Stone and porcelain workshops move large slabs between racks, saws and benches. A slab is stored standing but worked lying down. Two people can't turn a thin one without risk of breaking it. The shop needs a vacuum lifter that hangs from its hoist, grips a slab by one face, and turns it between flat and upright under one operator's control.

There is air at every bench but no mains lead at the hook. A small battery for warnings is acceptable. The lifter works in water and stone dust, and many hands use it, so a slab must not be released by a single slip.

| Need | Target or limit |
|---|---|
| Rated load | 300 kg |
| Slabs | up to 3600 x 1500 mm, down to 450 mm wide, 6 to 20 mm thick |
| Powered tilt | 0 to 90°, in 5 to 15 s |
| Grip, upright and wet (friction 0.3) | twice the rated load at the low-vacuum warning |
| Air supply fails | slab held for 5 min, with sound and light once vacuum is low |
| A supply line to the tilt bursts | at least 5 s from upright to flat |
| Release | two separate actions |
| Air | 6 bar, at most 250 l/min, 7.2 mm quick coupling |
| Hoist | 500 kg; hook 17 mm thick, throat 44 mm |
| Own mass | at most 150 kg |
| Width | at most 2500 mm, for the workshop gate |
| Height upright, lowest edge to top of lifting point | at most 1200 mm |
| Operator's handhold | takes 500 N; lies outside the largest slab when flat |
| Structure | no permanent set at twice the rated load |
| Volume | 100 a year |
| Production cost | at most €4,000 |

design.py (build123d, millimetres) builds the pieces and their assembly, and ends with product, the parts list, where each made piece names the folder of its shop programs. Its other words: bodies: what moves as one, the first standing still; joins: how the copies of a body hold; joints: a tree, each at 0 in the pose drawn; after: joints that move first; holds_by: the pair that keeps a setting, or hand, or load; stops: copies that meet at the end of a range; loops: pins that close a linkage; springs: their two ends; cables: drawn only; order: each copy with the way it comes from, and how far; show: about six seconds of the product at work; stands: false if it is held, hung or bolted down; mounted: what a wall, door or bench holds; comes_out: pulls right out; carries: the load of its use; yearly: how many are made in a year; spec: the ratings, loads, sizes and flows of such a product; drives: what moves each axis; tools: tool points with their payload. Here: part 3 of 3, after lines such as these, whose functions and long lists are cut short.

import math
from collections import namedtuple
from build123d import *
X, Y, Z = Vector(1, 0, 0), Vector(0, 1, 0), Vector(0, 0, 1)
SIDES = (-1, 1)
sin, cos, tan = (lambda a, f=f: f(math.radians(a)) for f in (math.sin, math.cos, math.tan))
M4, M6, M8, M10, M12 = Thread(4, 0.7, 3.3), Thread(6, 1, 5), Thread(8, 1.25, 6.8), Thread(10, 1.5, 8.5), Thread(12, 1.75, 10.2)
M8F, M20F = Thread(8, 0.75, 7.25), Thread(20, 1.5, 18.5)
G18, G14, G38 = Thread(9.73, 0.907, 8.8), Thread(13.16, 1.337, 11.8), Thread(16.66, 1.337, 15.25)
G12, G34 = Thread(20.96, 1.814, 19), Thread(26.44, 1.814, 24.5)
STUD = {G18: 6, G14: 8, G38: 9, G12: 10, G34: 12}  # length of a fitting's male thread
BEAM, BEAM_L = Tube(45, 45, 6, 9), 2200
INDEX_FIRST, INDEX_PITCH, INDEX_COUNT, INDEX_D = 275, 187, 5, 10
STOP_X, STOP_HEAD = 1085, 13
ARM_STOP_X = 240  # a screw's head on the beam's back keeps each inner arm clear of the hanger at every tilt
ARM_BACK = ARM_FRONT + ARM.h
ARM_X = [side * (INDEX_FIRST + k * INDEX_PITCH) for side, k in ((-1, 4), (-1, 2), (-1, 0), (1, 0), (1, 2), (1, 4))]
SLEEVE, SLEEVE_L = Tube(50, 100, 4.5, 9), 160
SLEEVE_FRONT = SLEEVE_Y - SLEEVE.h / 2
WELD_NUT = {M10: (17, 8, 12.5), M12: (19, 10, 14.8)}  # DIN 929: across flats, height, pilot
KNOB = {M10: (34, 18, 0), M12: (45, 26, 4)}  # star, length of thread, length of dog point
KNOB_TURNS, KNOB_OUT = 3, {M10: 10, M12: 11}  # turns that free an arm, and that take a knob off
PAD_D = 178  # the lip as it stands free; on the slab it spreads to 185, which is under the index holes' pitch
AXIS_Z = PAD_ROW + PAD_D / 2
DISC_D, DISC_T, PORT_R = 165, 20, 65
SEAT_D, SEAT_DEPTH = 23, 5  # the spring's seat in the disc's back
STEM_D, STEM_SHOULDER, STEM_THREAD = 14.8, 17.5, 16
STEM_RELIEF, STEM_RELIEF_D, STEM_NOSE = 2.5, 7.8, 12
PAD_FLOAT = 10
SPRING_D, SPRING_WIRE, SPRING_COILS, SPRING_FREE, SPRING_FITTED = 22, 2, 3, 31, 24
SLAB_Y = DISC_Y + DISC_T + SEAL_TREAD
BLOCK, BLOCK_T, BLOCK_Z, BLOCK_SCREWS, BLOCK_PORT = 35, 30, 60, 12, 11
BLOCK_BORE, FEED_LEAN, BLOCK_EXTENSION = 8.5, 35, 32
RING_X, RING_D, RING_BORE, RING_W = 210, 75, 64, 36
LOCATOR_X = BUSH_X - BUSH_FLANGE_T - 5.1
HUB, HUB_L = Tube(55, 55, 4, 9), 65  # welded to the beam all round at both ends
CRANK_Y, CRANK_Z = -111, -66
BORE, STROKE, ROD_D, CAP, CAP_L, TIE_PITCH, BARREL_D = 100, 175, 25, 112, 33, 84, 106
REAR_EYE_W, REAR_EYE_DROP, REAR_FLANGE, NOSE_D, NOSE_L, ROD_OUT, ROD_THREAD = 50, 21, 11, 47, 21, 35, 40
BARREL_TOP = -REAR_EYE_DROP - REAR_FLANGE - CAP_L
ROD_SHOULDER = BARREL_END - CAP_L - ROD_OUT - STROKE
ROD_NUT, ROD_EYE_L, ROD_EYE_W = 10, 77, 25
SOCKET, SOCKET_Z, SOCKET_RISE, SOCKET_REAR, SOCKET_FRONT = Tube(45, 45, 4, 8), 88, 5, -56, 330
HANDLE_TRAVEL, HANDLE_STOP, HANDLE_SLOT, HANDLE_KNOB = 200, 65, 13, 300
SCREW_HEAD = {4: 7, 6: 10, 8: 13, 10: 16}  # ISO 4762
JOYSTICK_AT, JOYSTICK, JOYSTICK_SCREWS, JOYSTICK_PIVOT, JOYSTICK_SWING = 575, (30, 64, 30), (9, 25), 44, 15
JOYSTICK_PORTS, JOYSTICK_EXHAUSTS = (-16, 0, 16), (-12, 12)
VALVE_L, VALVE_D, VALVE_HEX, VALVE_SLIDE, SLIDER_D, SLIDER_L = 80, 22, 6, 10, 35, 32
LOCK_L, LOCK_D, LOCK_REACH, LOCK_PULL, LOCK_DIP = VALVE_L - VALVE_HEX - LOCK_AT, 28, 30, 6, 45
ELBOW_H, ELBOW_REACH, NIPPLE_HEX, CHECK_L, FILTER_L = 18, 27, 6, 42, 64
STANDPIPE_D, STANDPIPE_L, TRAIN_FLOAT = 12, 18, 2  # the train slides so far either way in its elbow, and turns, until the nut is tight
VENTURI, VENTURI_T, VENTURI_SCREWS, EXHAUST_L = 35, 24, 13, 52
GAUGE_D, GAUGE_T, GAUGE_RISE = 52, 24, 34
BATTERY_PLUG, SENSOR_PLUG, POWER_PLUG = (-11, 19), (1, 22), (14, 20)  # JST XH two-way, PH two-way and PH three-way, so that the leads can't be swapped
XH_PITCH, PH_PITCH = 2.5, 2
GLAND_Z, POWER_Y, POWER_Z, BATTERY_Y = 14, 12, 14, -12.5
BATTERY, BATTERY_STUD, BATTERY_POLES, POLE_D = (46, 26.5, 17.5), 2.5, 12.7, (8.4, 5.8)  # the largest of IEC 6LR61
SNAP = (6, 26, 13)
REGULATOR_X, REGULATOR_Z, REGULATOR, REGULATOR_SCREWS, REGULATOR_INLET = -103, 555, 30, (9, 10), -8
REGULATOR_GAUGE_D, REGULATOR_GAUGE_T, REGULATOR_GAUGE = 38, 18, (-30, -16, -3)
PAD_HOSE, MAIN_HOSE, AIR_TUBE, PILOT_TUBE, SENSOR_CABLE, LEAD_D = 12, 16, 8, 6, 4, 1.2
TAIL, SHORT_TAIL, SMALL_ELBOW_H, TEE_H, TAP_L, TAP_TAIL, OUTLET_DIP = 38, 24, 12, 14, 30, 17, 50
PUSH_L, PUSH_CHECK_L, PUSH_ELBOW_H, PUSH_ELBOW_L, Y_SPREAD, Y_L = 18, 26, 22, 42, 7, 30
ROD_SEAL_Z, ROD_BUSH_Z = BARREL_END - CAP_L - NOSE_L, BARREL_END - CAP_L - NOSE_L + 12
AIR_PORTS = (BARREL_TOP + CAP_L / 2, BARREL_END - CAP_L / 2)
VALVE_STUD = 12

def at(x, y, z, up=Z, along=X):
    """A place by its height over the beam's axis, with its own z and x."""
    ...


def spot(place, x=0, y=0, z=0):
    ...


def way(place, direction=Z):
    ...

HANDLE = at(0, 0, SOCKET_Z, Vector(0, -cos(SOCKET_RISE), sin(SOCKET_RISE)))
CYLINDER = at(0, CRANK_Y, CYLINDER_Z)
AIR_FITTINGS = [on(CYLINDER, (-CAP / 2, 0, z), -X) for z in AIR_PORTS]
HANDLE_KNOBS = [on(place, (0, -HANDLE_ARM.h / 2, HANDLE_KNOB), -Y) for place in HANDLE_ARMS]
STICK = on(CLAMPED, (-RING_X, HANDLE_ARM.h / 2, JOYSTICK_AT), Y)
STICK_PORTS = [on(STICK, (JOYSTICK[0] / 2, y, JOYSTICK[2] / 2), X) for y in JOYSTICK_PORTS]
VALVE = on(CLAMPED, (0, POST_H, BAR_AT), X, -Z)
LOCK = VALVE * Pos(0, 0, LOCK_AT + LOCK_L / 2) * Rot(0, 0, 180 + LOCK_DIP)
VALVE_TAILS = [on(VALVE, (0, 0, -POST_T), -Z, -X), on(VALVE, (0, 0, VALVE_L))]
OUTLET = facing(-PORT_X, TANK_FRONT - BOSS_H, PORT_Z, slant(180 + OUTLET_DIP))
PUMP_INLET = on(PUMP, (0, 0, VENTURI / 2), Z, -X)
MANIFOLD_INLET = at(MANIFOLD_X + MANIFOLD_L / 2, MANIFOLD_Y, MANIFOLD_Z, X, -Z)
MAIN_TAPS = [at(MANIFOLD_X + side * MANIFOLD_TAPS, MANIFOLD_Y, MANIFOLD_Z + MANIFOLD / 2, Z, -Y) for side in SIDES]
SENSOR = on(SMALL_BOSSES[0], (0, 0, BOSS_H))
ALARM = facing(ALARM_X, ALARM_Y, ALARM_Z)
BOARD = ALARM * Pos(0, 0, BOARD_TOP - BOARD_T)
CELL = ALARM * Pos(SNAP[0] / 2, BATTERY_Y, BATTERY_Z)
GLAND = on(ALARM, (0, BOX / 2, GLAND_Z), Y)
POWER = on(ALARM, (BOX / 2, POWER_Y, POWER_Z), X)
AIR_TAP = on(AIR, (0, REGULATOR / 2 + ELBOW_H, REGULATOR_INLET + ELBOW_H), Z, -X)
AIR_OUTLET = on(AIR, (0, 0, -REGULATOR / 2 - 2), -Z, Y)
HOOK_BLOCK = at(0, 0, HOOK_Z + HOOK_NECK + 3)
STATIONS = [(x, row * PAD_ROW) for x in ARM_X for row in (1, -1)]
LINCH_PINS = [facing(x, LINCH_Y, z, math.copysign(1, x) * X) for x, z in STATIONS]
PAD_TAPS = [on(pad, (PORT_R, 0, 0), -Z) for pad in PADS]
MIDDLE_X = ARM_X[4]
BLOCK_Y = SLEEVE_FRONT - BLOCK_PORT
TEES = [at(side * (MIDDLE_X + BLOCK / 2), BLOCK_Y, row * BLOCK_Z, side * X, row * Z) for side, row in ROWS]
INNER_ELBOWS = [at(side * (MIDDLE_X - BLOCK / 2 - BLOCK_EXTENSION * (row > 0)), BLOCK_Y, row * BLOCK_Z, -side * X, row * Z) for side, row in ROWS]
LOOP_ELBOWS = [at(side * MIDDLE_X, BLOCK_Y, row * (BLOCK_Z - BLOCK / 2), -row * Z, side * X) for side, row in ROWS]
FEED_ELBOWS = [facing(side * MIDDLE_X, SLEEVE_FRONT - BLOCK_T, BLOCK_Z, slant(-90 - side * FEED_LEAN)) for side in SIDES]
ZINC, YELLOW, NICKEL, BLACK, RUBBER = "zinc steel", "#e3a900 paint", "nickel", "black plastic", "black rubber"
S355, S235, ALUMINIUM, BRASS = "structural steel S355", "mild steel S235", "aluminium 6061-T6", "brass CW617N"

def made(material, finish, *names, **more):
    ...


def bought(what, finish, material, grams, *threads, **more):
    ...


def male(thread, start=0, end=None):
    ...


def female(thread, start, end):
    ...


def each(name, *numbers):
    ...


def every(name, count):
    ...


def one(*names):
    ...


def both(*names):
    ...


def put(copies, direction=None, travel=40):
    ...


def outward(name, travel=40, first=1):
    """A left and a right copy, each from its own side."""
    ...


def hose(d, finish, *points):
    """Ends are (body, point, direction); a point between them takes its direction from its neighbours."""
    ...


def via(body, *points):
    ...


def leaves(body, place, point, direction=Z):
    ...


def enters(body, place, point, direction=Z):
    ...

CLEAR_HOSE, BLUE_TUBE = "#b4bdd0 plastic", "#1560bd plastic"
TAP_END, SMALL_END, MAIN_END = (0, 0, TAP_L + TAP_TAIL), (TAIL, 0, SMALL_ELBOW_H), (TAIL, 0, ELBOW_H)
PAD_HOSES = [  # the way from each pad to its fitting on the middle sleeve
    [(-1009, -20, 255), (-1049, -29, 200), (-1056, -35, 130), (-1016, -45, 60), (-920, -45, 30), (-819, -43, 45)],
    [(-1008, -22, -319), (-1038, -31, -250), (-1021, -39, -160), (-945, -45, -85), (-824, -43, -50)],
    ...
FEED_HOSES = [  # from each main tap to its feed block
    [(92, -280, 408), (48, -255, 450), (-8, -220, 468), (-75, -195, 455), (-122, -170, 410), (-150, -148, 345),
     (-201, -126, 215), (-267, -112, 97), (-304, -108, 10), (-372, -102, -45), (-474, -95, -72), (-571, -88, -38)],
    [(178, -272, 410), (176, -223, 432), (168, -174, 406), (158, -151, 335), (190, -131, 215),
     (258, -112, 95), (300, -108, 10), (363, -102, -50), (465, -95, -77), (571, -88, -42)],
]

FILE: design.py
COILS = [  # from the tank and from the manifold round the handle's arms to the slide valve
    [(-241, -353, 128), (-228, -357, 78), (-173, -376, 47), (-124, -400, 77), (-125, -416, 137), (-199, -420, 186), (-263, -425, 155), (-280, -434, 100), (-258, -445, 48), (-208, -456, 32),
     (-156, -465, 52), (-135, -476, 105), (-154, -488, 161), (-207, -489, 185), (-253, -499, 165), (-268, -518, 121), (-242, -542, 83), (-193, -564, 81), (-140, -590, 137), (-97, -606, 180)],
    [(230, -298, 198), (264, -314, 125), (248, -330, 73), (196, -354, 53), (152, -382, 86), (158, -409, 137), (206, -423, 163), (259, -422, 141), (275, -413, 79), (250, -421, 34),
     (205, -436, 17), (160, -450, 36), (142, -468, 85), (159, -460, 147), (210, -454, 170), (257, -467, 153), (272, -496, 109), (239, -537, 72), (201, -576, 85), (163, -618, 166)],
]
LOOP_X, LOOP_R = MIDDLE_X + 70, BLOCK_Z - BLOCK / 2 - SMALL_ELBOW_H  # the half turn from an upper block to the lower


def coil(points):
    """It opens as the handle is drawn out."""
    return [*via("head", *points[:len(points) // 2]), *via("handle", *points[len(points) // 2:])]


def loop_hose(arm, side, k):
    turn = [(arm, spot(at(side * (LOOP_X + LOOP_R * sin(a)), BLOCK_Y, LOOP_R * cos(a))), Vector(side * cos(a), 0, -sin(a))) for a in range(0, 181, 45)]
    return hose(PAD_HOSE, CLEAR_HOSE, leaves(arm, LOOP_ELBOWS[k], SMALL_END, X), *turn, enters(arm, LOOP_ELBOWS[k + 1], SMALL_END, X))


def pad_hose(k):
    side, row, arm = k // 6, k % 2, k // 2
    fitting, middle = 2 * side + row, f"arm {2 + 3 * side}"
    if arm in (0, 5):
        end = enters(middle, TEES[fitting], (0, 0, TEE_H + TAIL))
    elif arm in (1, 4):
        end = enters(middle, TEES[fitting], (TAIL, 0, TEE_H), X)
    else:
        end = enters(middle, INNER_ELBOWS[fitting], SMALL_END, X)
    half = (len(PAD_HOSES[k]) + 1) // 2
    return hose(PAD_HOSE, CLEAR_HOSE, leaves(f"pad {k + 1}", PAD_TAPS[k], TAP_END), *via(f"arm {arm + 1}", *PAD_HOSES[k][:half]), *via(middle, *PAD_HOSES[k][half:]), end)


def blue_coil(k):
    """From a port of the joystick valve in a helix round the left handle arm, and back beside the socket."""
    radius, front, pitch = lambda a: max(47, 72 + a / 6), spot(STICK_PORTS[k]).Y + 8, 120
    turns = [(-RING_X + radius(a) * cos(a), front + (20 - a) / 360 * pitch, 113 + radius(a) * sin(a)) for a in range(20, -480, -45)]
    return [
        leaves("handle", STICK_PORTS[k], (0, 0, PUSH_L if k else PUSH_CHECK_L)), *via("handle", *turns[:6]),
        *via("head", *turns[6:], (-262 + 4 * k, -310, 104 - 9 * k), (-240, -125, 94 - 9 * k), (-228 - 8 * k, -64, 146)),
    ]


def slack(centre, radius, angles, low, high):
    """A loop of lead in the alarm box, which lets the lid be lifted off and its plugs be reached."""
    rise = (high - low) / (len(angles) - 1)
    return [("head", spot(ALARM, centre[0] + radius * cos(a), centre[1] + radius * sin(a), low + k * rise)) for k, a in enumerate(angles)]


def plug(place, pole=0):
    return enters("head", BOARD, (place[0] + pole, place[1], 0), -Z)


def power_lead(pole):
    loop = slack((14, 21), 9 - 2 * pole, range(-135, -451, -45), POWER_Z, POWER_Z + 7)
    return hose(LEAD_D, "red plastic", leaves("head", POWER, (2 * pole, 0, -19), -Z), *loop[:-1], plug(POWER_PLUG, -pole * PH_PITCH))


def battery_lead(pole, colour):
    loop = slack((-13, 16), 11 - pole, range(180, -136, -45), 9, 9)
    return hose(LEAD_D, colour, leaves("head", CELL, (pole - (BATTERY[0] + SNAP[0]) / 2, SNAP[1] / 2, BATTERY[2] / 2), Y), *loop, plug(BATTERY_PLUG, pole * XH_PITCH / 2))


ARMS, PAD_NUMBERS = range(1, 7), range(1, 13)
CYLINDER_UNIT = "pneumatic cylinder with profile barrel, double acting, cushioned, bore 100, stroke 175, 9 bar"
HOOK_UNIT = "swivel hook block 500 kg of a chain hoist, with load chain 6 x 18"
PAD_TAP_UNIT, MAIN_TAP_UNIT = "mini ball valve G1/4 with hose tail 8 and clip", "mini ball valve G1/4 with hose tail 10 and clip"
AIR_TAP_UNIT = "mini ball valve G1/4 with quick coupling plug"
REGULATOR_UNIT, AIR_GAUGE_UNIT = "pressure regulator G1/4, 0 to 8 bar", "pressure gauge 40 mm G1/8, 0 to 10 bar"
GAUGE_UNIT, FILTER_UNIT = "vacuum gauge 50 mm G1/4, -1 to 0 bar", "vacuum filter G3/8"
STICK_UNIT = "hand lever valve 5/3 G1/8, closed centre, spring centred"
LINCH_UNIT = "linch pin DIN 11023, 4.5 with its spring ring"
SLIDE_UNIT = "hand slide valve 3/2 G3/8 for vacuum, with a sprung safety catch and pull knob"
BARREL_PARTS = [*one("Cylinder barrel", "Rear cap", "Front cap", "Rod bush", "Rod seal"), *both("Cap seal")]
PISTON_PARTS = [*one("Piston rod", "Guide band"), *both("Piston seal")]
HOIST = one("Hook block", "Load chain")
REGULATOR_PARTS, AIR_GAUGE_PARTS = one("Regulator", "Regulator knob"), one("Air gauge", "Air gauge dial", "Air gauge needle")
GAUGE_PARTS = one("Vacuum gauge", "Vacuum gauge dial", "Vacuum gauge needle")
FILTER_PARTS = one("Filter head", "Filter bowl", "Filter element")
BOARD_PARTS = one("Red lamp", "Yellow lamp", "Green lamp", "Pilot lamp", "Test button")
TANK_FITTINGS = [*both("Port boss", "Small boss", "Tank lug"), *one("Cleaning boss", "Venturi pad", "Manifold pad", "Alarm bracket")]
FORWARD, BELOW = way(HANDLE), way(HANDLE, -Y)
ARM_GAP = 2 * INDEX_PITCH - PAD_D
ARM_IN, ARM_OUT = INDEX_FIRST - SLEEVE.w / 2 - ARM_STOP_X - SCREW_HEAD[M6.d] / 2, STOP_X - STOP_HEAD / 2 - ARM_X[-1] - SLEEVE.w / 2
ARM_RANGES = [(-ARM_OUT, ARM_GAP), (-ARM_GAP, ARM_GAP), (-ARM_GAP, ARM_IN), (-ARM_IN, ARM_GAP), (-ARM_GAP, ARM_GAP), (-ARM_GAP, ARM_OUT)]
ARM_STOPS = [
    (["Sleeve-1", "Stop bolt-1"], each("Pad seal", 1, 3)), (each("Pad seal", 3, 1), each("Pad seal", 3, 5)), (each("Pad seal", 5, 3), ["Sleeve-3", "Arm stop-1"]),
    (["Sleeve-4", "Arm stop-2"], each("Pad seal", 7, 9)), (each("Pad seal", 9, 7), each("Pad seal", 9, 11)), (each("Pad seal", 11, 9), ["Sleeve-6", "Stop bolt-2"]),
]
AIR_BAR, VACUUM_BAR, PAYLOAD, SLAB_T = 6, 0.85, 300, 20
PISTON_FORCE = 0.95 * AIR_BAR / 10 * math.pi * BORE**2 / 4  # N, less the seals' friction

# N m with the frame upright, where slab and frame ask 370. The lever grows to 129 on the way and is 54 with the frame flat,
# where a centred slab asks nothing and the cylinder gives 243: the slab is gripped within 50 of its middle.
TILT_TORQUE = PISTON_FORCE * -CRANK_Y / 1000


def block_parts(k):
    """What the left (0) or the right (1) middle sleeve carries."""
    return [
        *(f"{name}-{k + 1}" for name in ("Feed block", "Branch block", "Block extension", "Feed elbow")),
        *each("Block screw", *range(4 * k + 1, 4 * k + 5)), *each("Hose tee", 2 * k + 1, 2 * k + 2), *each("Hose elbow", 2 * k + 1, 2 * k + 2, 2 * k + 5, 2 * k + 6),
    ]


def block_steps(k, side):
    steps = []
    for n, row, name in ((2 * k + 1, 1, "Feed block"), (2 * k + 2, -1, "Branch block")):
        fittings = [put(f"{name}-{k + 1}"), put(f"Hose elbow-{n + 4}", -row * Z), put(f"Hose tee-{n}", side * X)]
        fittings += [put(f"Block extension-{k + 1}", -side * X)] * (row > 0) + [put(f"Hose elbow-{n}", -side * X)]
        steps += [{"group": f"block {n}", "steps": fittings}, put(f"@block {n}", -Y, 80), put(each("Block screw", 2 * n - 1, 2 * n), -Y, 50)]
    return [*steps, put(f"Feed elbow-{k + 1}", -Y)]


def outer_knobs(angle):
    return {"arm knob 1": angle, "arm knob 6": angle}


def handle_knobs(angle):
    return {"handle knob 1": angle, "handle knob 2": angle}


def pads(travel):
    return {f"pad {n}": travel for n in PAD_NUMBERS}


product = {
    "name": "Air vacuum slab lifter 300 kg",
    "yearly": 100,
    "pieces": {
        **made(S355, ZINC, "Eye", "Bridge", "Left strap", "Right strap", "Tie", "Crossmember", "Cylinder lug", "Socket", "Hanger lug", "Web", "Bearing ring", "Regulator plate"),
        **made(S355, ZINC, "Beam", "Crank hub", "Crank plate", "Sleeve", "Crossarm", "Handlebar", "Valve post", "Joystick arm", "Handle arm"),
        **made(S235, ZINC, "Spacer"),
        **made(S235, YELLOW, "Tank tube", "Left tank end", "Right tank end", "Tank lug", "Port boss", "Small boss", "Cleaning boss", "Venturi pad", "Manifold pad", "Alarm bracket"),
        **made("stainless steel 420", "stainless steel", "Cylinder pin", "Crank pin"),
        **made("acetal (POM)", BLACK, "Bush"),
        **made(ALUMINIUM, "black paint", "Pad disc", threads=[female(M10, SEAT_DEPTH, DISC_T), female(G14, (PORT_R, 0, 0), (PORT_R, 0, DISC_T))]),
        **made("rubber EPDM", RUBBER, "Pad seal"),
        **made("steel C45", ZINC, "Pad stem", threads=[male(M10, STEM_RELIEF, STEM_THREAD)]),
        **made("stainless steel 304", "stainless steel", "Pad spring"),
        **made(ALUMINIUM, "aluminium", "Manifold", "Feed block", "Branch block"),
        **made("PA12", "#c4c6ca plastic", "Alarm box", "Alarm lid"),
        **made("FR4", "green plastic", "Alarm board"),
        "Hook block": bought(HOOK_UNIT, "steel", "steel", 560),
        "Load chain": bought(HOOK_UNIT, ZINC, "steel", 130),
        "Hook": bought(HOOK_UNIT, "steel", "steel", 370),
        "Cylinder barrel": bought(CYLINDER_UNIT, "aluminium", "aluminium", 1250),
        "Cylinder eye": bought("rear eye bracket for a cylinder of bore 100, pin 20", "aluminium", "aluminium", 540),
        "Cylinder eye screw": {"bought": "ISO4762 M10x20", "finish": ZINC},
        "Rear cap": bought(
            CYLINDER_UNIT, "aluminium", "aluminium", 850, female(G12, (-CAP / 2, 0, AIR_PORTS[0]), (12 - CAP / 2, 0, AIR_PORTS[0])),
            *(female(M10, *((a * TIE_PITCH / 2, b * TIE_PITCH / 2, BARREL_TOP + CAP_L - z) for z in (0, 18))) for a in SIDES for b in SIDES),
        ),
        "Front cap": bought(CYLINDER_UNIT, "aluminium", "aluminium", 900, female(G12, (-CAP / 2, 0, AIR_PORTS[1]), (12 - CAP / 2, 0, AIR_PORTS[1]))),
        "Cap seal": bought(CYLINDER_UNIT, RUBBER, "rubber NBR", 2),
        "Rod bush": bought(CYLINDER_UNIT, "bronze", "sintered bronze", 25),
        "Rod seal": bought(CYLINDER_UNIT, RUBBER, "rubber NBR", 5),
        "Piston rod": bought(CYLINDER_UNIT, "chrome", "steel", 2100, male(M20F, ROD_SHOULDER, ROD_SHOULDER - ROD_THREAD)),
        "Piston seal": bought(CYLINDER_UNIT, RUBBER, "rubber NBR", 12),
        "Guide band": bought(CYLINDER_UNIT, "white plastic", "acetal (POM)", 10),
        "Cylinder fitting": bought("push-in fitting G1/2 x 6 with a fixed restrictor of 1.3", NICKEL, BRASS, 40, male(G12)),
        "Rod nut": {"bought": "ISO4035 M20x1.5"},
        "Rod eye": bought("spherical rod eye ISO 12240-4, M20 x 1.5, bore 20", ZINC, "steel", 400, female(M20F, ROD_EYE_L, ROD_EYE_L - 34)),
        "Circlip": bought("circlip DIN 471, 20 x 1.2", "blackened steel", "spring steel", 1.4, flexible=True),
        "Rod eye washer": {"bought": "ISO7089 M20"},
        "Grease nipple": bought("grease nipple DIN 71412 M6", ZINC, "steel", 3, male(M6, 0, -5)),
        "Socket nut": bought("weld nut DIN 929 M10", ZINC, S235, 11, female(M10, -1.2, WELD_NUT[M10][1])),
        "Sleeve nut": bought("weld nut DIN 929 M12", ZINC, S235, 16, female(M12, -1.2, WELD_NUT[M12][1])),
        "Arm knob": bought("star knob 45 with steel screw M12 x 26, dog point", BLACK, "steel", 55, male(M12, 0, KNOB[M12][1])),
        "Handle knob": bought("star knob 34 with steel screw M10 x 18", BLACK, "steel", 28, male(M10, 0, KNOB[M10][1])),
        "Arm plug": bought("ribbed tube plug 40 x 40", "#9a9c98 plastic", "LDPE", 6),
        "Beam plug": bought("ribbed tube plug 45 x 45", BLACK, "LDPE", 7),
        "Grip": bought("handle grip 20 x 110", RUBBER, "rubber", 45),
        "Linch pin": bought(LINCH_UNIT, ZINC, "steel", 8),
        "Linch ring": bought(LINCH_UNIT, ZINC, "spring steel", 5, flexible=True),
        "Pad washer": {"bought": "ISO7089 M14"},
        "Stem washer": bought("bonded washer 10.7 x 16 x 1.5, steel with an NBR lip", ZINC, "steel", 1.1),
        "Web bolt": {"bought": "ISO4762 M8x25", "finish": ZINC},
        "Web washer": {"bought": "ISO7089 M8"},
        "Web nut": {"bought": "ISO7040 M8"},
        "Locating screw": {"bought": "ISO4762 M6x6", "finish": "blackened steel"},
        "Arm stop": {"bought": "ISO4762 M6x6", "finish": "blackened steel"},
        "Handle stop": {"bought": "ISO4762 M6x6", "finish": "blackened steel"},
        "Stop bolt": {"bought": "ISO4762 M8x55", "finish": ZINC},
        "Stop nut": {"bought": "ISO7040 M8"},
        "Tank bolt": {"bought": "ISO4762 M10x55", "finish": ZINC},
        "Tank washer": {"bought": "ISO7089 M10"},
        "Tank nut": {"bought": "ISO7040 M10"},
        **{name: {"bought": "ISO4762 M4x35"} for name in ("Regulator screw", "Block screw", "Joystick screw")},
        **{name: {"bought": "ISO4762 M4x30"} for name in ("Venturi screw", "Manifold screw")},
        "Box screw": {"bought": "ISO7045 M4x8"},
        "Lid screw": {"bought": "ISO7045 M3x16"},
        "Box insert": {"bought": "INSERT M3x6"},
        "Lid gasket": bought("self-adhesive EPDM foam strip 2.5 x 1.5, joined to a ring", RUBBER, "foam", 0.2),
        "Board screw": {"bought": "TAPPING 2.9x9.5"},
        "Pad tap": bought(PAD_TAP_UNIT, NICKEL, BRASS, 70, male(G14)),
        "Pad tap lever": bought(PAD_TAP_UNIT, BLACK, "PA6", 6),
        "Pad tap cap": bought(PAD_TAP_UNIT, "#c0281e plastic", "PA6", 0.2),
        "Main tap": bought(MAIN_TAP_UNIT, NICKEL, BRASS, 75, male(G14)),
        "Main tap lever": bought(MAIN_TAP_UNIT, BLACK, "PA6", 6),
        "Main tap cap": bought(MAIN_TAP_UNIT, "#c0281e plastic", "PA6", 0.2),
        "Drain plug": bought("hexagon plug G1/4", "brass", BRASS, 24, male(G14)),
        "Air tap": bought(AIR_TAP_UNIT, "brass", BRASS, 70, male(G14)),
        "Air tap lever": bought(AIR_TAP_UNIT, BLACK, "PA6", 6),
        "Hose tee": bought("hose tee G1/4 x 8 x 8 with clips", NICKEL, BRASS, 80, male(G14)),
        "Hose elbow": bought("hose elbow G1/4 x 8 with clip", NICKEL, BRASS, 50, male(G14)),
        "Feed elbow": bought("hose elbow G1/4 x 10 with clip", NICKEL, BRASS, 70, male(G14)),
        "Tank outlet": bought("hose elbow G3/8 x 10 with clip", NICKEL, BRASS, 80, male(G38)),
        "Valve tail": bought("hose tail G3/8 x 10 with clip", NICKEL, BRASS, 55, male(G38, 0, -VALVE_STUD)),
        "Block extension": bought("pipe extension G1/4 x 32", NICKEL, BRASS, 38, male(G14), female(G14, BLOCK_EXTENSION, BLOCK_EXTENSION - 10)),
        "Exhaust pipe": bought("pipe extension G1/4 x 52", NICKEL, BRASS, 58, male(G14), female(G14, EXHAUST_L, EXHAUST_L - 10)),
        "Silencer": bought("silencer G1/4", "#2450a8 plastic", "HDPE", 9, male(G14)),
        "Cleaning cap": bought("hexagon plug G3/4", "brass", BRASS, 90, male(G34)),
        "Tank inlet": bought("swivel elbow G3/8 with compression nut for tube 12", NICKEL, BRASS, 65, male(G38)),
        "Standpipe": bought("standpipe adaptor G3/8 x 12", NICKEL, BRASS, 28, male(G38)),
        **{name: bought("pipe elbow G1/4, male and female", NICKEL, BRASS, 40, male(G14), female(G14, (ELBOW_H, 0, ELBOW_H), (ELBOW_H - 9, 0, ELBOW_H))) for name in ("Gauge elbow", "Air elbow")},
        "Nipple": bought("hexagon nipple G3/8", NICKEL, BRASS, 28, male(G38), male(G38, NIPPLE_HEX, NIPPLE_HEX + STUD[G38])),
        "Check valve": bought("check valve G3/8 for vacuum", "brass", BRASS, 95, female(G38, 0, 10), female(G38, CHECK_L, CHECK_L - 10)),
        "Filter head": bought(FILTER_UNIT, "aluminium", "aluminium", 100, *(female(G38, (side * FILTER_L / 2, 0, 0), (side * (FILTER_L / 2 - 10), 0, 0)) for side in SIDES)),
        "Filter bowl": bought(FILTER_UNIT, "clear", "PC", 14),
        "Filter element": bought(FILTER_UNIT, "white plastic", "HDPE", 3),
        "Venturi": bought(
            "venturi vacuum generator, nozzle 1.5, 6 bar, -85 kPa", "aluminium", "aluminium", 70,
            female(G38, (VENTURI / 2, 0, 0), (VENTURI / 2 - 9.5, 0, 0)), *(female(G14, side * VENTURI / 2, side * (VENTURI / 2 - 8.5)) for side in SIDES),
        ),
        "Venturi inlet": bought("push-in elbow G1/4 x 8", NICKEL, BRASS, 40, male(G14)),
        "Vacuum gauge": bought(GAUGE_UNIT, "chrome", "steel", 90, male(G14, (0, -GAUGE_RISE, GAUGE_T / 2), (0, -GAUGE_RISE - STUD[G14], GAUGE_T / 2))),
        "Vacuum gauge dial": bought(GAUGE_UNIT, "white paint", "aluminium", 4),
        "Vacuum gauge needle": bought(GAUGE_UNIT, "black paint", "aluminium", 0.2),
        "Vacuum switch": bought("vacuum switch G1/4, gold contact 24 V 0.5 A that closes at -65 kPa, with boot", RUBBER, BRASS, 75, male(G14)),
        "Regulator": bought(
            REGULATOR_UNIT, "aluminium", "aluminium", 85,
            female(G14, (0, REGULATOR / 2, REGULATOR_INLET), (0, REGULATOR / 2 - 8.2, REGULATOR_INLET)), female(G14, -REGULATOR / 2 - 2, 6.2 - REGULATOR / 2),
            female(G18, REGULATOR_GAUGE, Vector(REGULATOR_GAUGE) + 7 * Y),
        ),
        "Regulator knob": bought(REGULATOR_UNIT, BLACK, "acetal (POM)", 28),
        "Air gauge": bought(AIR_GAUGE_UNIT, "chrome", "steel", 45, male(G18)),
        "Air gauge dial": bought(AIR_GAUGE_UNIT, "white paint", "aluminium", 2),
        "Air gauge needle": bought(AIR_GAUGE_UNIT, "black paint", "aluminium", 0.1),
        "Air branch": bought("push-in Y fitting G1/4 x 8", NICKEL, BRASS, 35, male(G14)),
        "Joystick valve": bought(
            STICK_UNIT, "black paint", "aluminium", 170,
            *(female(G18, (side * JOYSTICK[0] / 2, y, JOYSTICK[2] / 2), (side * (JOYSTICK[0] / 2 - 7), y, JOYSTICK[2] / 2)) for side, ports in ((1, JOYSTICK_PORTS), (-1, JOYSTICK_EXHAUSTS)) for y in ports),
        ),
        "Joystick lever": bought(STICK_UNIT, "#d0181e plastic", "PA6", 15),
        "Supply check valve": bought("push-in non-return valve G1/8 x 8, flow from tube to thread", NICKEL, BRASS, 20, male(G18)),
        "Joystick fitting": bought("push-in fitting G1/8 x 6", NICKEL, BRASS, 11, male(G18)),
        "Throttle": bought("exhaust throttle G1/8", "brass", BRASS, 16, male(G18)),
        "Slide valve": bought(SLIDE_UNIT, NICKEL, BRASS, 170, female(G38, 0, 10), female(G38, VALVE_L, VALVE_L - VALVE_STUD - 0.5)),
        "Slide valve sleeve": bought(SLIDE_UNIT, "#8e1620 paint", "aluminium", 40),
        "Valve lock": bought(SLIDE_UNIT, NICKEL, BRASS, 70),
        "Lock button": bought(SLIDE_UNIT, BLACK, "steel", 20),
        **{name: bought("LED 5 mm red, on a spacer", "#d0181e plastic", "PC", 0.4) for name in ("Red lamp", "Pilot lamp")},
        "Yellow lamp": bought("LED 5 mm yellow, on a spacer", "#e0b000 plastic", "PC", 0.4),
        "Green lamp": bought("LED 5 mm green, on a spacer", "#1c8a3c plastic", "PC", 0.4),
        "Test button": bought("tactile switch 12 x 12 with round cap, 24 V 50 mA", "#d0181e plastic", "PA6", 2),
        "Battery": bought("alkaline battery 9 V 6LR61, 550 mAh", "blackened steel", "steel", 46),
        "Battery snap": bought("snap connector for a 9 V battery, with two leads", BLACK, "PP", 2),
        "Battery foam": bought("self-adhesive EPDM foam pad 28 x 19 x 6", RUBBER, "foam", 0.4),
        "Gland": {"bought": "GLAND M12", "finish": "#c4c6ca plastic"},
        "Gland nut": {"bought": "ISO4035 M12x1.5"},
        "Power switch": bought("latching push switch, 8 mm panel type, 24 V 1 A", NICKEL, BRASS, 5, male(M8F, 0, -10)),
        "Power switch nut": {"bought": "ISO4035 M8x0.75"},
    },
    "bodies": {
        "hoist": HOIST,
        "head": [
            *one("Bridge", "Hook", "Eye", "Left strap", "Right strap", "Tie", "Crossmember", "Regulator plate", "Air elbow", "Air tap", "Air branch", "Cylinder pin"),
            *both("Cylinder lug", "Spacer", "Socket", "Socket nut", "Hanger lug", "Web", "Bearing ring", "Grease nipple", "Regulator screw", "Circlip"), *REGULATOR_PARTS, *AIR_GAUGE_PARTS,
            *every("Web bolt", 4), *every("Web washer", 4), *every("Web nut", 4),
            *one("Tank tube", "Left tank end", "Right tank end", "Cleaning cap", "Drain plug", "Vacuum switch", "Tank outlet", "Tank inlet", "Standpipe"), *TANK_FITTINGS,
            *both("Tank bolt", "Tank nut", "Check valve", "Venturi screw", "Manifold screw", "Main tap", "Box screw"), *every("Tank washer", 4), *every("Nipple", 3), *FILTER_PARTS,
            *one("Venturi", "Venturi inlet", "Exhaust pipe", "Silencer", "Manifold", "Gauge elbow"), "Feed elbow-3", *GAUGE_PARTS,
            *one("Alarm box", "Alarm lid", "Lid gasket", "Alarm board", "Battery", "Battery snap", "Gland", "Gland nut", "Power switch", "Power switch nut"),
            *BOARD_PARTS, *both("Battery foam"), *every("Box insert", 4), *every("Lid screw", 4), *every("Board screw", 4),
        ],
        "cylinder": [*BARREL_PARTS, *both("Cylinder fitting"), "Cylinder eye-1", *every("Cylinder eye screw", 4)],
        "rod": [*PISTON_PARTS, *one("Rod nut", "Rod eye")],
        "beam": [
            *one("Beam", "Crank hub", "Crank pin"), *both("Crank plate", "Bush", "Arm stop", "Stop bolt", "Stop nut", "Beam plug", "Rod eye washer"),
            *every("Locating screw", 4), *each("Circlip", 3, 4),
        ],
        **{f"arm {n}": [f"Sleeve-{n}", f"Crossarm-{n}", f"Sleeve nut-{n}", *each("Arm plug", 2 * n - 1, 2 * n), *(block_parts(n // 5) if n in (2, 5) else [])] for n in ARMS},
        **{f"arm knob {n}": [f"Arm knob-{n}"] for n in ARMS},
        **{f"pad {n}": [f"{name}-{n}" for name in ("Pad stem", "Stem washer", "Pad disc", "Pad seal", "Pad spring", "Pad washer", "Linch pin", "Linch ring", "Pad tap")] for n in PAD_NUMBERS},
        **{f"pad tap {n}": [f"Pad tap lever-{n}", f"Pad tap cap-{n}"] for n in PAD_NUMBERS},
        "handle": [
            *one("Handlebar", "Joystick arm", "Handle arm", "Valve post", "Joystick valve", "Supply check valve", "Slide valve", "Valve lock"),
            *both("Grip", "Handle stop", "Joystick screw", "Joystick fitting", "Throttle", "Valve tail"),
        ],
        **{f"handle knob {n}": [f"Handle knob-{n}"] for n in (1, 2)},
        **{f"tap {n}": [f"Main tap lever-{n}", f"Main tap cap-{n}"] for n in (1, 2)},
        "air tap": one("Air tap lever"),
        "joystick": one("Joystick lever"),
        "valve sleeve": one("Slide valve sleeve"),
        "button": one("Lock button"),
    },
    "joins": [  # all welds are MAG fillets, made before the coat
        ["Hook-1", "Eye-1", "linked"],
        [*HOIST, "linked"],
        ["Eye-1", "Bridge-1", "weld"],
        ["Regulator plate-1", "Left strap-1", "weld"],
        ["Crank hub-1", "Beam-1", "weld"],
        *([a, b, "weld"] for n, strap in ((1, "Left strap-1"), (2, "Right strap-1")) for a, b in (
            (strap, "Bridge-1"), (strap, "Tie-1"), (strap, f"Socket-{n}"), (f"Socket-{n}", "Crossmember-1"), (f"Socket nut-{n}", f"Socket-{n}"),
            (f"Hanger lug-{n}", f"Socket-{n}"), (f"Bearing ring-{n}", f"Web-{n}"), (f"Cylinder lug-{n}", "Bridge-1"), (f"Crank plate-{n}", "Crank hub-1"),
        )),
        *([f"Circlip-{n}", "Cylinder pin-1" if n < 3 else "Crank pin-1", "snap"] for n in range(1, 5)),
        *([f"{name}-{n}", f"Sleeve-{n}", "weld"] for n in ARMS for name in ("Crossarm", "Sleeve nut")),
        *([f"Arm plug-{n}", f"Crossarm-{(n + 1) // 2}", "press"] for n in PAD_NUMBERS),
        *([copy, "Beam-1", "press"] for copy in both("Beam plug")),
        *([f"Pad seal-{n}", f"Pad disc-{n}", "overmould"] for n in PAD_NUMBERS),  # vulcanised to the disc
        *([copy, "Tank tube-1", "weld"] for copy in (*one("Left tank end", "Right tank end"), *TANK_FITTINGS) if copy not in ("Small boss-2", "Cleaning boss-1")),
        ["Small boss-2", "Right tank end-1", "weld"],
        ["Cleaning boss-1", "Left tank end-1", "weld"],
        *([copy, "Handlebar-1", "weld"] for copy in one("Joystick arm", "Handle arm", "Valve post")),
        *([copy, "Handlebar-1", "press"] for copy in both("Grip")),
        *([f"{gauge}{a}-1", f"{gauge}{b}-1", "press"] for gauge in ("Air gauge", "Vacuum gauge") for a, b in ((" dial", ""), (" needle", " dial"))),
        *([f"{name} tap cap-{n}", f"{name} tap lever-{n}", "press"] for name, count in (("Pad", 12), ("Main", 2)) for n in range(1, count + 1)),
        ["Rod seal-1", "Front cap-1", "press"],
        *([copy, "Alarm board-1", "solder"] for copy in BOARD_PARTS),
        *([copy, "Alarm box-1", "press"] for copy in every("Box insert", 4)),  # set with heat
        ["Battery snap-1", "Battery-1", "press"],
        ["Battery foam-1", "Alarm board-1", "glue"],
        ["Battery foam-2", "Alarm box-1", "glue"],
        ["Lid gasket-1", "Alarm lid-1", "glue"],
    ],
    "joints": [
        {"name": "swivel", "type": "hinge", "on": "hoist", "moves": "head", "at": spot(HOOK_BLOCK), "axis": Z, "holds_by": "hand"},
        {"name": "tilt", "type": "hinge", "on": "head", "moves": "beam", "at": AXIS_Z * Z, "axis": -X, "range": [0, 90]},
        {"name": "cylinder swing", "type": "hinge", "on": "head", "moves": "cylinder", "at": spot(CYLINDER), "axis": X, "range": [-2.5, 6.5]},
        {"name": "stroke", "type": "slide", "on": "cylinder", "moves": "rod", "at": spot(CYLINDER, z=ROD_SEAL_Z), "axis": Z, "range": [0, STROKE]},
        # The arms are slid with the frame flat, where their weight doesn't cock the sleeves. A knob's point drops into any index hole
        *({"name": f"arm {n}", "type": "slide", "on": "beam", "moves": f"arm {n}", "at": spot(at(x, 0, 0)), "axis": X, "range": span,
           "after": {f"arm knob {n}": 360 * KNOB_TURNS}, "holds_by": [f"Arm knob-{n}", "Beam-1"]} for n, x, span in zip(ARMS, ARM_X, ARM_RANGES)),
        *({"name": f"arm knob {n}", "type": "screw", "on": f"arm {n}", "moves": f"arm knob {n}", "at": spot(at(x, SLEEVE_FRONT, 0)), "axis": -Y,
           "pitch": M12.pitch, "range": [0, 360 * KNOB_OUT[M12]], "comes_out": True} for n, x in zip(ARMS, ARM_X)),
        # A pad also turns on its stem as far as its hose allows, and is moved to another hole by pulling its linch pin; only its float is a joint
        *({"name": f"pad {n}", "type": "slide", "on": f"arm {(n + 1) // 2}", "moves": f"pad {n}", "at": spot(at(x, ARM_BACK, z)), "axis": -Y, "range": [0, PAD_FLOAT]} for n, (x, z) in zip(PAD_NUMBERS, STATIONS)),
        *({"name": f"pad tap {n}", "type": "hinge", "on": f"pad {n}", "moves": f"pad tap {n}", "at": spot(place, z=TAP_L / 2), "axis": way(place, X), "range": [0, 90],
           "holds_by": [f"Pad tap lever-{n}", f"Pad tap-{n}"]} for n, place in zip(PAD_NUMBERS, PAD_TAPS)),
        {"name": "handle", "type": "slide", "on": "head", "moves": "handle", "at": spot(HANDLE, z=SOCKET_FRONT), "axis": FORWARD, "range": [0, HANDLE_TRAVEL],
         "after": {"handle knob 1": 360, "handle knob 2": 360}, "holds_by": ["Handle knob-2", "Handle arm-1"]},
        *({"name": f"handle knob {n}", "type": "screw", "on": "head", "moves": f"handle knob {n}", "at": spot(place), "axis": way(place),
           "pitch": M10.pitch, "range": [0, 360 * KNOB_OUT[M10]], "comes_out": True} for n, place in enumerate(HANDLE_KNOBS, 1)),
        {"name": "joystick", "type": "hinge", "on": "handle", "moves": "joystick", "at": spot(STICK, z=JOYSTICK_PIVOT), "axis": X, "range": [-JOYSTICK_SWING, JOYSTICK_SWING], "holds_by": "hand"},
        {"name": "slide valve", "type": "slide", "on": "handle", "moves": "valve sleeve", "at": spot(VALVE), "axis": X, "range": [0, VALVE_SLIDE],
         "after": {"lock": LOCK_PULL}, "holds_by": one("Slide valve sleeve", "Lock button")},  # the seals, the vent and the catch's spring lie inside the unit
        {"name": "lock", "type": "slide", "on": "handle", "moves": "button", "at": spot(LOCK, x=LOCK_REACH), "axis": way(LOCK, X), "range": [0, LOCK_PULL], "holds_by": "hand"},
        *({"name": f"tap {n}", "type": "hinge", "on": "head", "moves": f"tap {n}", "at": spot(place, z=TAP_L / 2), "axis": -Y, "range": [0, 90],
           "holds_by": [f"Main tap lever-{n}", f"Main tap-{n}"]} for n, place in enumerate(MAIN_TAPS, 1)),
        {"name": "air tap", "type": "hinge", "on": "head", "moves": "air tap", "at": spot(AIR_TAP, z=TAP_L / 2), "axis": -X, "range": [0, 90], "holds_by": one("Air tap lever", "Air tap")},
    ],
    "loops": [{"between": ["rod", "beam"], "at": spot(at(0, CRANK_Y, CRANK_Z)), "axis": X}],
    "stops": [
        *({"joint": f"arm {n}", "at": end, "between": pair} for n, span, pairs in zip(ARMS, ARM_RANGES, ARM_STOPS) for end, pair in zip(span, pairs)),
        *({"joint": f"pad {n}", "at": end, "between": [f"{name}-{n}", f"Crossarm-{(n + 1) // 2}"]} for n in PAD_NUMBERS for end, name in ((0, "Pad washer"), (PAD_FLOAT, "Pad stem"))),
        *({"joint": "handle", "at": end, "between": ["Handle stop-2", "Socket-2"]} for end in (0, HANDLE_TRAVEL)),
        *({"joint": "slide valve", "at": end, "between": one("Slide valve sleeve", name)} for end, name in ((0, "Slide valve"), (VALVE_SLIDE, "Valve lock"))),
        *({"joint": "lock", "at": end, "between": one("Lock button", "Valve lock")} for end in (0, LOCK_PULL)),
    ],
    "springs": [
        {"copy": f"Pad spring-{n}", "from": [f"arm {(n + 1) // 2}", spot(at(x, ARM_BACK, z))], "to": [f"pad {n}", spot(at(x, ARM_BACK + SPRING_FITTED, z))]}
        for n, (x, z) in zip(PAD_NUMBERS, STATIONS)
    ],
    "drives": [{"joint": "tilt", "by": one("Cylinder barrel", "Piston rod"), "rated": round(TILT_TORQUE), "peak": round(TILT_TORQUE * 8 / AIR_BAR), "speed": 11}],
    "tools": [{"on": "Beam-1", "at": spot(at(0, SLAB_Y + SLAB_T / 2, 0)), "payload_kg": PAYLOAD}],
    "carries": [{"on": every("Pad disc", 12), "newtons": round(PAYLOAD * 9.81), "way": way} for way in (-Z, Y)],  # the slab upright, and flat
    # Supplies, and what each feeds:
    #     Branch to the venturi by a tube of 8; the venturi draws on the tank through two check valves and the filter.
    #     Branch to the joystick valve by a tube of 8 and a non-return valve, so that the cylinder can't empty into a dead supply.
    #     Two tubes of 6 run on to the cylinder. The closed centre holds the tilt, and the restrictors in the ports brake it if a tube fails.
    #   Vacuum, -65 to -85 kPa, from the tank: slide valve, manifold with gauge, two taps, four blocks, twelve pad taps.
    #     To let go takes two actions: the pulled button lifts its pawl, and the sleeve then shuts off the tank and vents the pads.
    #     The switch watches the reserve, which is one room with the pads while they grip; the gauge reads the pads' side at all times.
    #   9 V, 0.3 mA at rest and under 100 mA while it sounds, from the battery: J1 of the alarm board, a self-resetting fuse, the power switch on J3.
    #     The vacuum switch comes to J2 by a cable of two cores, and keeps the alarm quiet only while it is closed.
    #     The board drives the lamps and the buzzer, and warns of a weak battery.
    #   There is no motor, brake, encoder or stop button.
    "cables": [
        *(pad_hose(k) for k in range(12)),
        *(loop_hose(arm, side, k) for arm, side, k in (("arm 2", -1, 0), ("arm 5", 1, 2))),
        *(hose(MAIN_HOSE, CLEAR_HOSE, leaves("head", MAIN_TAPS[k], TAP_END), *via("head", *FEED_HOSES[k][:-4]), *via(arm, *FEED_HOSES[k][-4:]), enters(arm, FEED_ELBOWS[k], MAIN_END, X))
          for k, arm in enumerate(("arm 2", "arm 5"))),
        hose(MAIN_HOSE, CLEAR_HOSE, leaves("head", OUTLET, MAIN_END, X), *coil(COILS[0]), enters("handle", VALVE_TAILS[0], (0, 0, SHORT_TAIL))),
        hose(MAIN_HOSE, CLEAR_HOSE, leaves("head", MANIFOLD_INLET, MAIN_END, X), *coil(COILS[1]), enters("handle", VALVE_TAILS[1], (0, 0, SHORT_TAIL))),
        hose(
            AIR_TUBE, BLUE_TUBE, leaves("head", AIR_OUTLET, (-Y_SPREAD, 0, Y_L)),
            *via("head", (-116, -60, 450), (-165, -72, 290), (-230, -170, 200), (-242, -290, 192), (-220, -345, 220), (-170, -353, 248)),
            enters("head", PUMP_INLET, (PUSH_ELBOW_L, 0, PUSH_ELBOW_H), X),
        ),
        hose(AIR_TUBE, BLUE_TUBE, *blue_coil(0), *via("head", (-168, -52, 280), (-114, -46, 450)), enters("head", AIR_OUTLET, (Y_SPREAD, 0, Y_L))),
        hose(PILOT_TUBE, BLUE_TUBE, *blue_coil(1), *via("head", (-182, -62, 290), (-142, -84, 430), (-118, -102, 484)), enters("cylinder", AIR_FITTINGS[0], (0, 0, PUSH_L))),
        hose(PILOT_TUBE, BLUE_TUBE, *blue_coil(2), *via("head", (-165, -92, 228)), enters("cylinder", AIR_FITTINGS[1], (0, 0, PUSH_L))),
        hose(
            SENSOR_CABLE, "#d8d8d8 plastic", leaves("head", SENSOR, (0, 0, 42)), *via("head", (-166, -238, 334), (-146, -236, 341), (-125, -240, 356), (-114, -254, 381), (-113, -273, 385)),
            enters("head", GLAND, (0, 0, 22)), enters("head", GLAND, (0, 0, -8.5)), *slack((-12, 15), 12, range(0, -271, -45), GLAND_Z - 1, GLAND_Z + 4), plug(SENSOR_PLUG),
        ),
        *(battery_lead(pole, colour) for pole, colour in zip(SIDES, (BLACK, "red plastic"))),
        *(power_lead(pole) for pole in SIDES),
    ],
    "order": [
        # the hanger is welded and plated
        put("Crossmember-1"), *outward("Socket"), put(both("Socket nut"), BELOW, 15), put(both("Hanger lug"), -Z),
        put(one("Left strap", "Right strap"), Z), put("Tie-1", Y, 60), put("Bridge-1", Y, 70), put(both("Cylinder lug"), -Y - Z), put("Eye-1", Z), put("Regulator plate-1", -X),
        # cylinder
        {"group": "cylinder", "steps": [
            put(BARREL_PARTS + PISTON_PARTS), put("Cylinder eye-1", Z), put(every("Cylinder eye screw", 4), Z), put("Rod nut-1", -Z, 50), put("Rod eye-1", -Z), put(both("Cylinder fitting"), -X, 20),
        ]},
        put("@cylinder", -Z, 640), put("Cylinder pin-1", X, 90), *outward("Circlip", 15),
        # the beam is welded and galvanised, takes a bush and a ring over each end, and is bolted under the hanger
        {"group": "beam", "steps": [
            put("Beam-1"), put("Crank hub-1", X, BEAM_L / 2 + HUB_L), put(both("Crank plate"), -Y - Z),
            put(each("Locating screw", 1, 3), -Z, 15), put(each("Locating screw", 2, 4), Z, 15), *outward("Bush", BEAM_L / 2 - LOCATOR_X + 20), put(both("Arm stop"), Y, 15),
            *(step for n, side in enumerate(SIDES, 1) for step in (
                {"group": f"bearing {n}", "steps": [put(f"Bearing ring-{n}"), put(f"Web-{n}", Z), put(f"Grease nipple-{n}", -Y, 15)]},
                put(f"@bearing {n}", side * X, BEAM_L / 2 - LOCATOR_X + 20),
            )),
        ]},
        *outward("Rod eye washer", 20), put("@beam", -Z, 140),
        *(put(each(name, 2 * k + 1, 2 * k + 2), end * side * X, 30) for k, side in enumerate(SIDES) for name, end in (("Web bolt", -1), ("Web washer", 1), ("Web nut", 1))),
        put("Crank pin-1", X, 70), *outward("Circlip", 15, first=3),
        # the tank is welded, coated and fitted out
        {"group": "tank", "steps": [
            put("Tank tube-1"), put("Left tank end-1", -X), put("Right tank end-1", X), put([*both("Port boss"), "Venturi pad-1"], -Y), put(one("Small boss", "Manifold pad", "Alarm bracket"), Z),
            put("Small boss-2", X), put("Cleaning boss-1", -X), put(both("Tank lug"), Y),
            put("Cleaning cap-1", -X), put("Drain plug-1", X), put("Vacuum switch-1", Z), put(one("Tank outlet", "Tank inlet"), -Y),
            {"group": "train", "steps": [
                put("Standpipe-1"), put("Check valve-1", -X), put("Nipple-1", -X), put(FILTER_PARTS, -X), put("Nipple-2", -X), put("Check valve-2", -X), put("Nipple-3", -X),
                put("Venturi-1", -X), put("Venturi inlet-1", Z), put("Exhaust pipe-1", -Z), put("Silencer-1", -Z),
            ]},
            {"put": ["@train"], "path": [-(STANDPIPE_L + TRAIN_FLOAT) * X, -50 * Y]}, put(both("Venturi screw"), -Y),
            {"group": "manifold", "steps": [
                put("Manifold-1"), *(put([f"{name}-{n}" for name in ("Main tap", "Main tap lever", "Main tap cap")], Z) for n in (1, 2)), put("Gauge elbow-1", -X), put(GAUGE_PARTS, Z),
            ]},
            put("@manifold", Z, 60), put(both("Manifold screw"), Z, 50), put("Feed elbow-3", X),
            {"group": "box", "steps": [put("Alarm box-1"), put(every("Box insert", 4), -Y, 15), put("Battery foam-2", -Y)]},
            put("@box", -Y), put(both("Box screw"), -Y), put("Gland-1", Z), put("Gland nut-1", -Z, 10), put("Power switch-1", X, 25), put("Power switch nut-1", -X, 18),
            {"group": "battery", "steps": [put("Battery-1"), put("Battery snap-1", -X, 10)]}, put("@battery", -Y),
            {"group": "lid", "steps": [
                put("Alarm board-1"), put(BOARD_PARTS, -Y, 20), put("Alarm lid-1", -Y, 25), put(every("Board screw", 4), Y, 15), put(one("Lid gasket", "Battery foam"), Y, 20),
            ]},
            put("@lid", -Y), put(every("Lid screw", 4), -Y, 25),
        ]},
        put("@tank", -Y, 250), put(each("Tank washer", 1, 2), -Y, 15), put(both("Tank bolt"), -Y, 60),
        put(both("Spacer"), Y, 45), put(each("Tank washer", 3, 4), Y, 20), put(both("Tank nut"), Y, 20),
        {"group": "regulator", "steps": [
            put(REGULATOR_PARTS), put("Air elbow-1", Y, 20), put(one("Air tap", "Air tap lever"), Z, 20), put(AIR_GAUGE_PARTS, -Y, 15), put("Air branch-1", -Z, 15),
        ]},
        put("@regulator", -X, 60), put(both("Regulator screw"), -Y),
        # handle
        {"group": "handle", "steps": [
            put("Handlebar-1"), put("Joystick arm-1", -X, 240), put("Handle arm-1", X, 240), put("Valve post-1", way(HANDLE, Y)), *outward("Grip", 120),
            put(one("Joystick valve", "Joystick lever"), way(STICK)), put(both("Joystick screw"), way(STICK)), put(["Supply check valve-1", *both("Joystick fitting")], X, 15), put(both("Throttle"), -X, 15),
            put("Valve tail-1", -X), put(one("Slide valve", "Slide valve sleeve", "Valve lock", "Lock button"), X), put("Valve tail-2", X),
        ]},
        put("@handle", FORWARD, 380), put(both("Handle stop"), BELOW, 20), put(both("Handle knob"), BELOW, 25),
        # crossarms, from the middle outward
        *(step for n in (3, 4, 2, 5, 1, 6) for step in (
            {"group": f"arm {n}", "steps": [
                put(f"Sleeve-{n}"), put(f"Crossarm-{n}", Z, 470), put(f"Sleeve nut-{n}", -Y, 15), put(f"Arm plug-{2 * n - 1}", Z, 20), put(f"Arm plug-{2 * n}", -Z, 20),
            ]},
            put(f"@arm {n}", math.copysign(1, ARM_X[n - 1]) * X, BEAM_L / 2 + 40 - abs(ARM_X[n - 1])),
        )),
        put(every("Arm knob", 6), -Y), put(both("Stop bolt"), -Y, 60), put(both("Stop nut"), Y, 20), *outward("Beam plug", 20),
        *(step for k, side in enumerate(SIDES) for step in block_steps(k, side)),
        # pads
        *(step for n in PAD_NUMBERS for step in (
            {"group": f"pad {n}", "steps": [
                put(f"Pad disc-{n}"), put(f"Pad seal-{n}", Y), put(f"Stem washer-{n}", -Y, 20), put(f"Pad stem-{n}", -Y, 20),
                put([f"{name}-{n}" for name in ("Pad tap", "Pad tap lever", "Pad tap cap")], -Y, 20), put(f"Pad spring-{n}", -Y, 85),
            ]},
            put(f"@pad {n}", Y, 90),
        )),
        put(every("Pad washer", 12), -Y, 20), *(put([f"Linch pin-{n}", f"Linch ring-{n}"], way(place, X)) for n, place in zip(PAD_NUMBERS, LINCH_PINS)),
        {"put": [*HOIST, "Hook-1"], "path": [[0, 8, -30], [0, 80, 0]]},
    ],

    "show": [
        {"move": {**handle_knobs(360), "lock": LOCK_PULL}, "seconds": 0.2},
        {"move": {"handle": 150, "slide valve": VALVE_SLIDE}, "seconds": 0.3},
        {"move": {**handle_knobs(0), "joystick": JOYSTICK_SWING}, "seconds": 0.2},
        {"move": {"tilt": 90, "swivel": 30}, "seconds": 1.7},
        {"move": {**outer_knobs(360 * KNOB_TURNS), "joystick": 0}, "seconds": 0.2},
        {"move": {"arm 1": INDEX_PITCH, "arm 6": -INDEX_PITCH}, "seconds": 0.5},
        {"move": outer_knobs(0), "seconds": 0.2},
        {"move": pads(PAD_FLOAT), "seconds": 0.3},
        {"move": {"slide valve": 0}, "seconds": 0.2},
        {"move": {"lock": 0, "joystick": -JOYSTICK_SWING, **pads(0)}, "seconds": 0.3},
        {"move": {"tilt": 0, "swivel": 0}, "seconds": 1.7},
        {"move": {"joystick": 0, "lock": LOCK_PULL}, "seconds": 0.2},
        {"move": {"slide valve": VALVE_SLIDE}, "seconds": 0.3},
    ],
    "stands": False,
    "mounted": [HOIST[-1]],
    "spec": {
        "size": [2 * ARM_X[-1] + PAD_D, None, None],  # over the outer pads
        "grams": 127000,
        "volts": 9,
        "work": [{"drive": "stroke", "by": "fluid", "out": "tilt", "travel": 90, "rated": round(PISTON_FORCE)}],
        "loads": [{"in": "Cylinder barrel-1", "bar": AIR_BAR}, {"in": "Tank tube-1", "bar": VACUUM_BAR}, {"on": "Handlebar-1", "newtons": 500}],
        "flows": [
            {"of": "air", "bar": AIR_BAR, "in": spot(AIR_TAP, z=TAP_L - 4), "out": spot(AIR_OUTLET, z=-STUD[G14] / 2), "open": {"air tap": 0}, "shut": {"air tap": 90}, "bore": 5},
            {"of": "air", "bar": VACUUM_BAR, "in": spot(PAD_TAPS[0], z=4), "out": spot(PAD_TAPS[0], z=TAP_L - 4), "open": {"pad tap 1": 0}, "shut": {"pad tap 1": 90}, "bore": 5},
            {"of": "air", "bar": VACUUM_BAR, "in": spot(MANIFOLD_INLET, z=-STUD[G14] - 2), "out": spot(MAIN_TAPS[0], z=TAP_L - 4), "open": {"tap 1": 0}, "shut": {"tap 1": 90}, "bore": 5},
        ],
    },
}
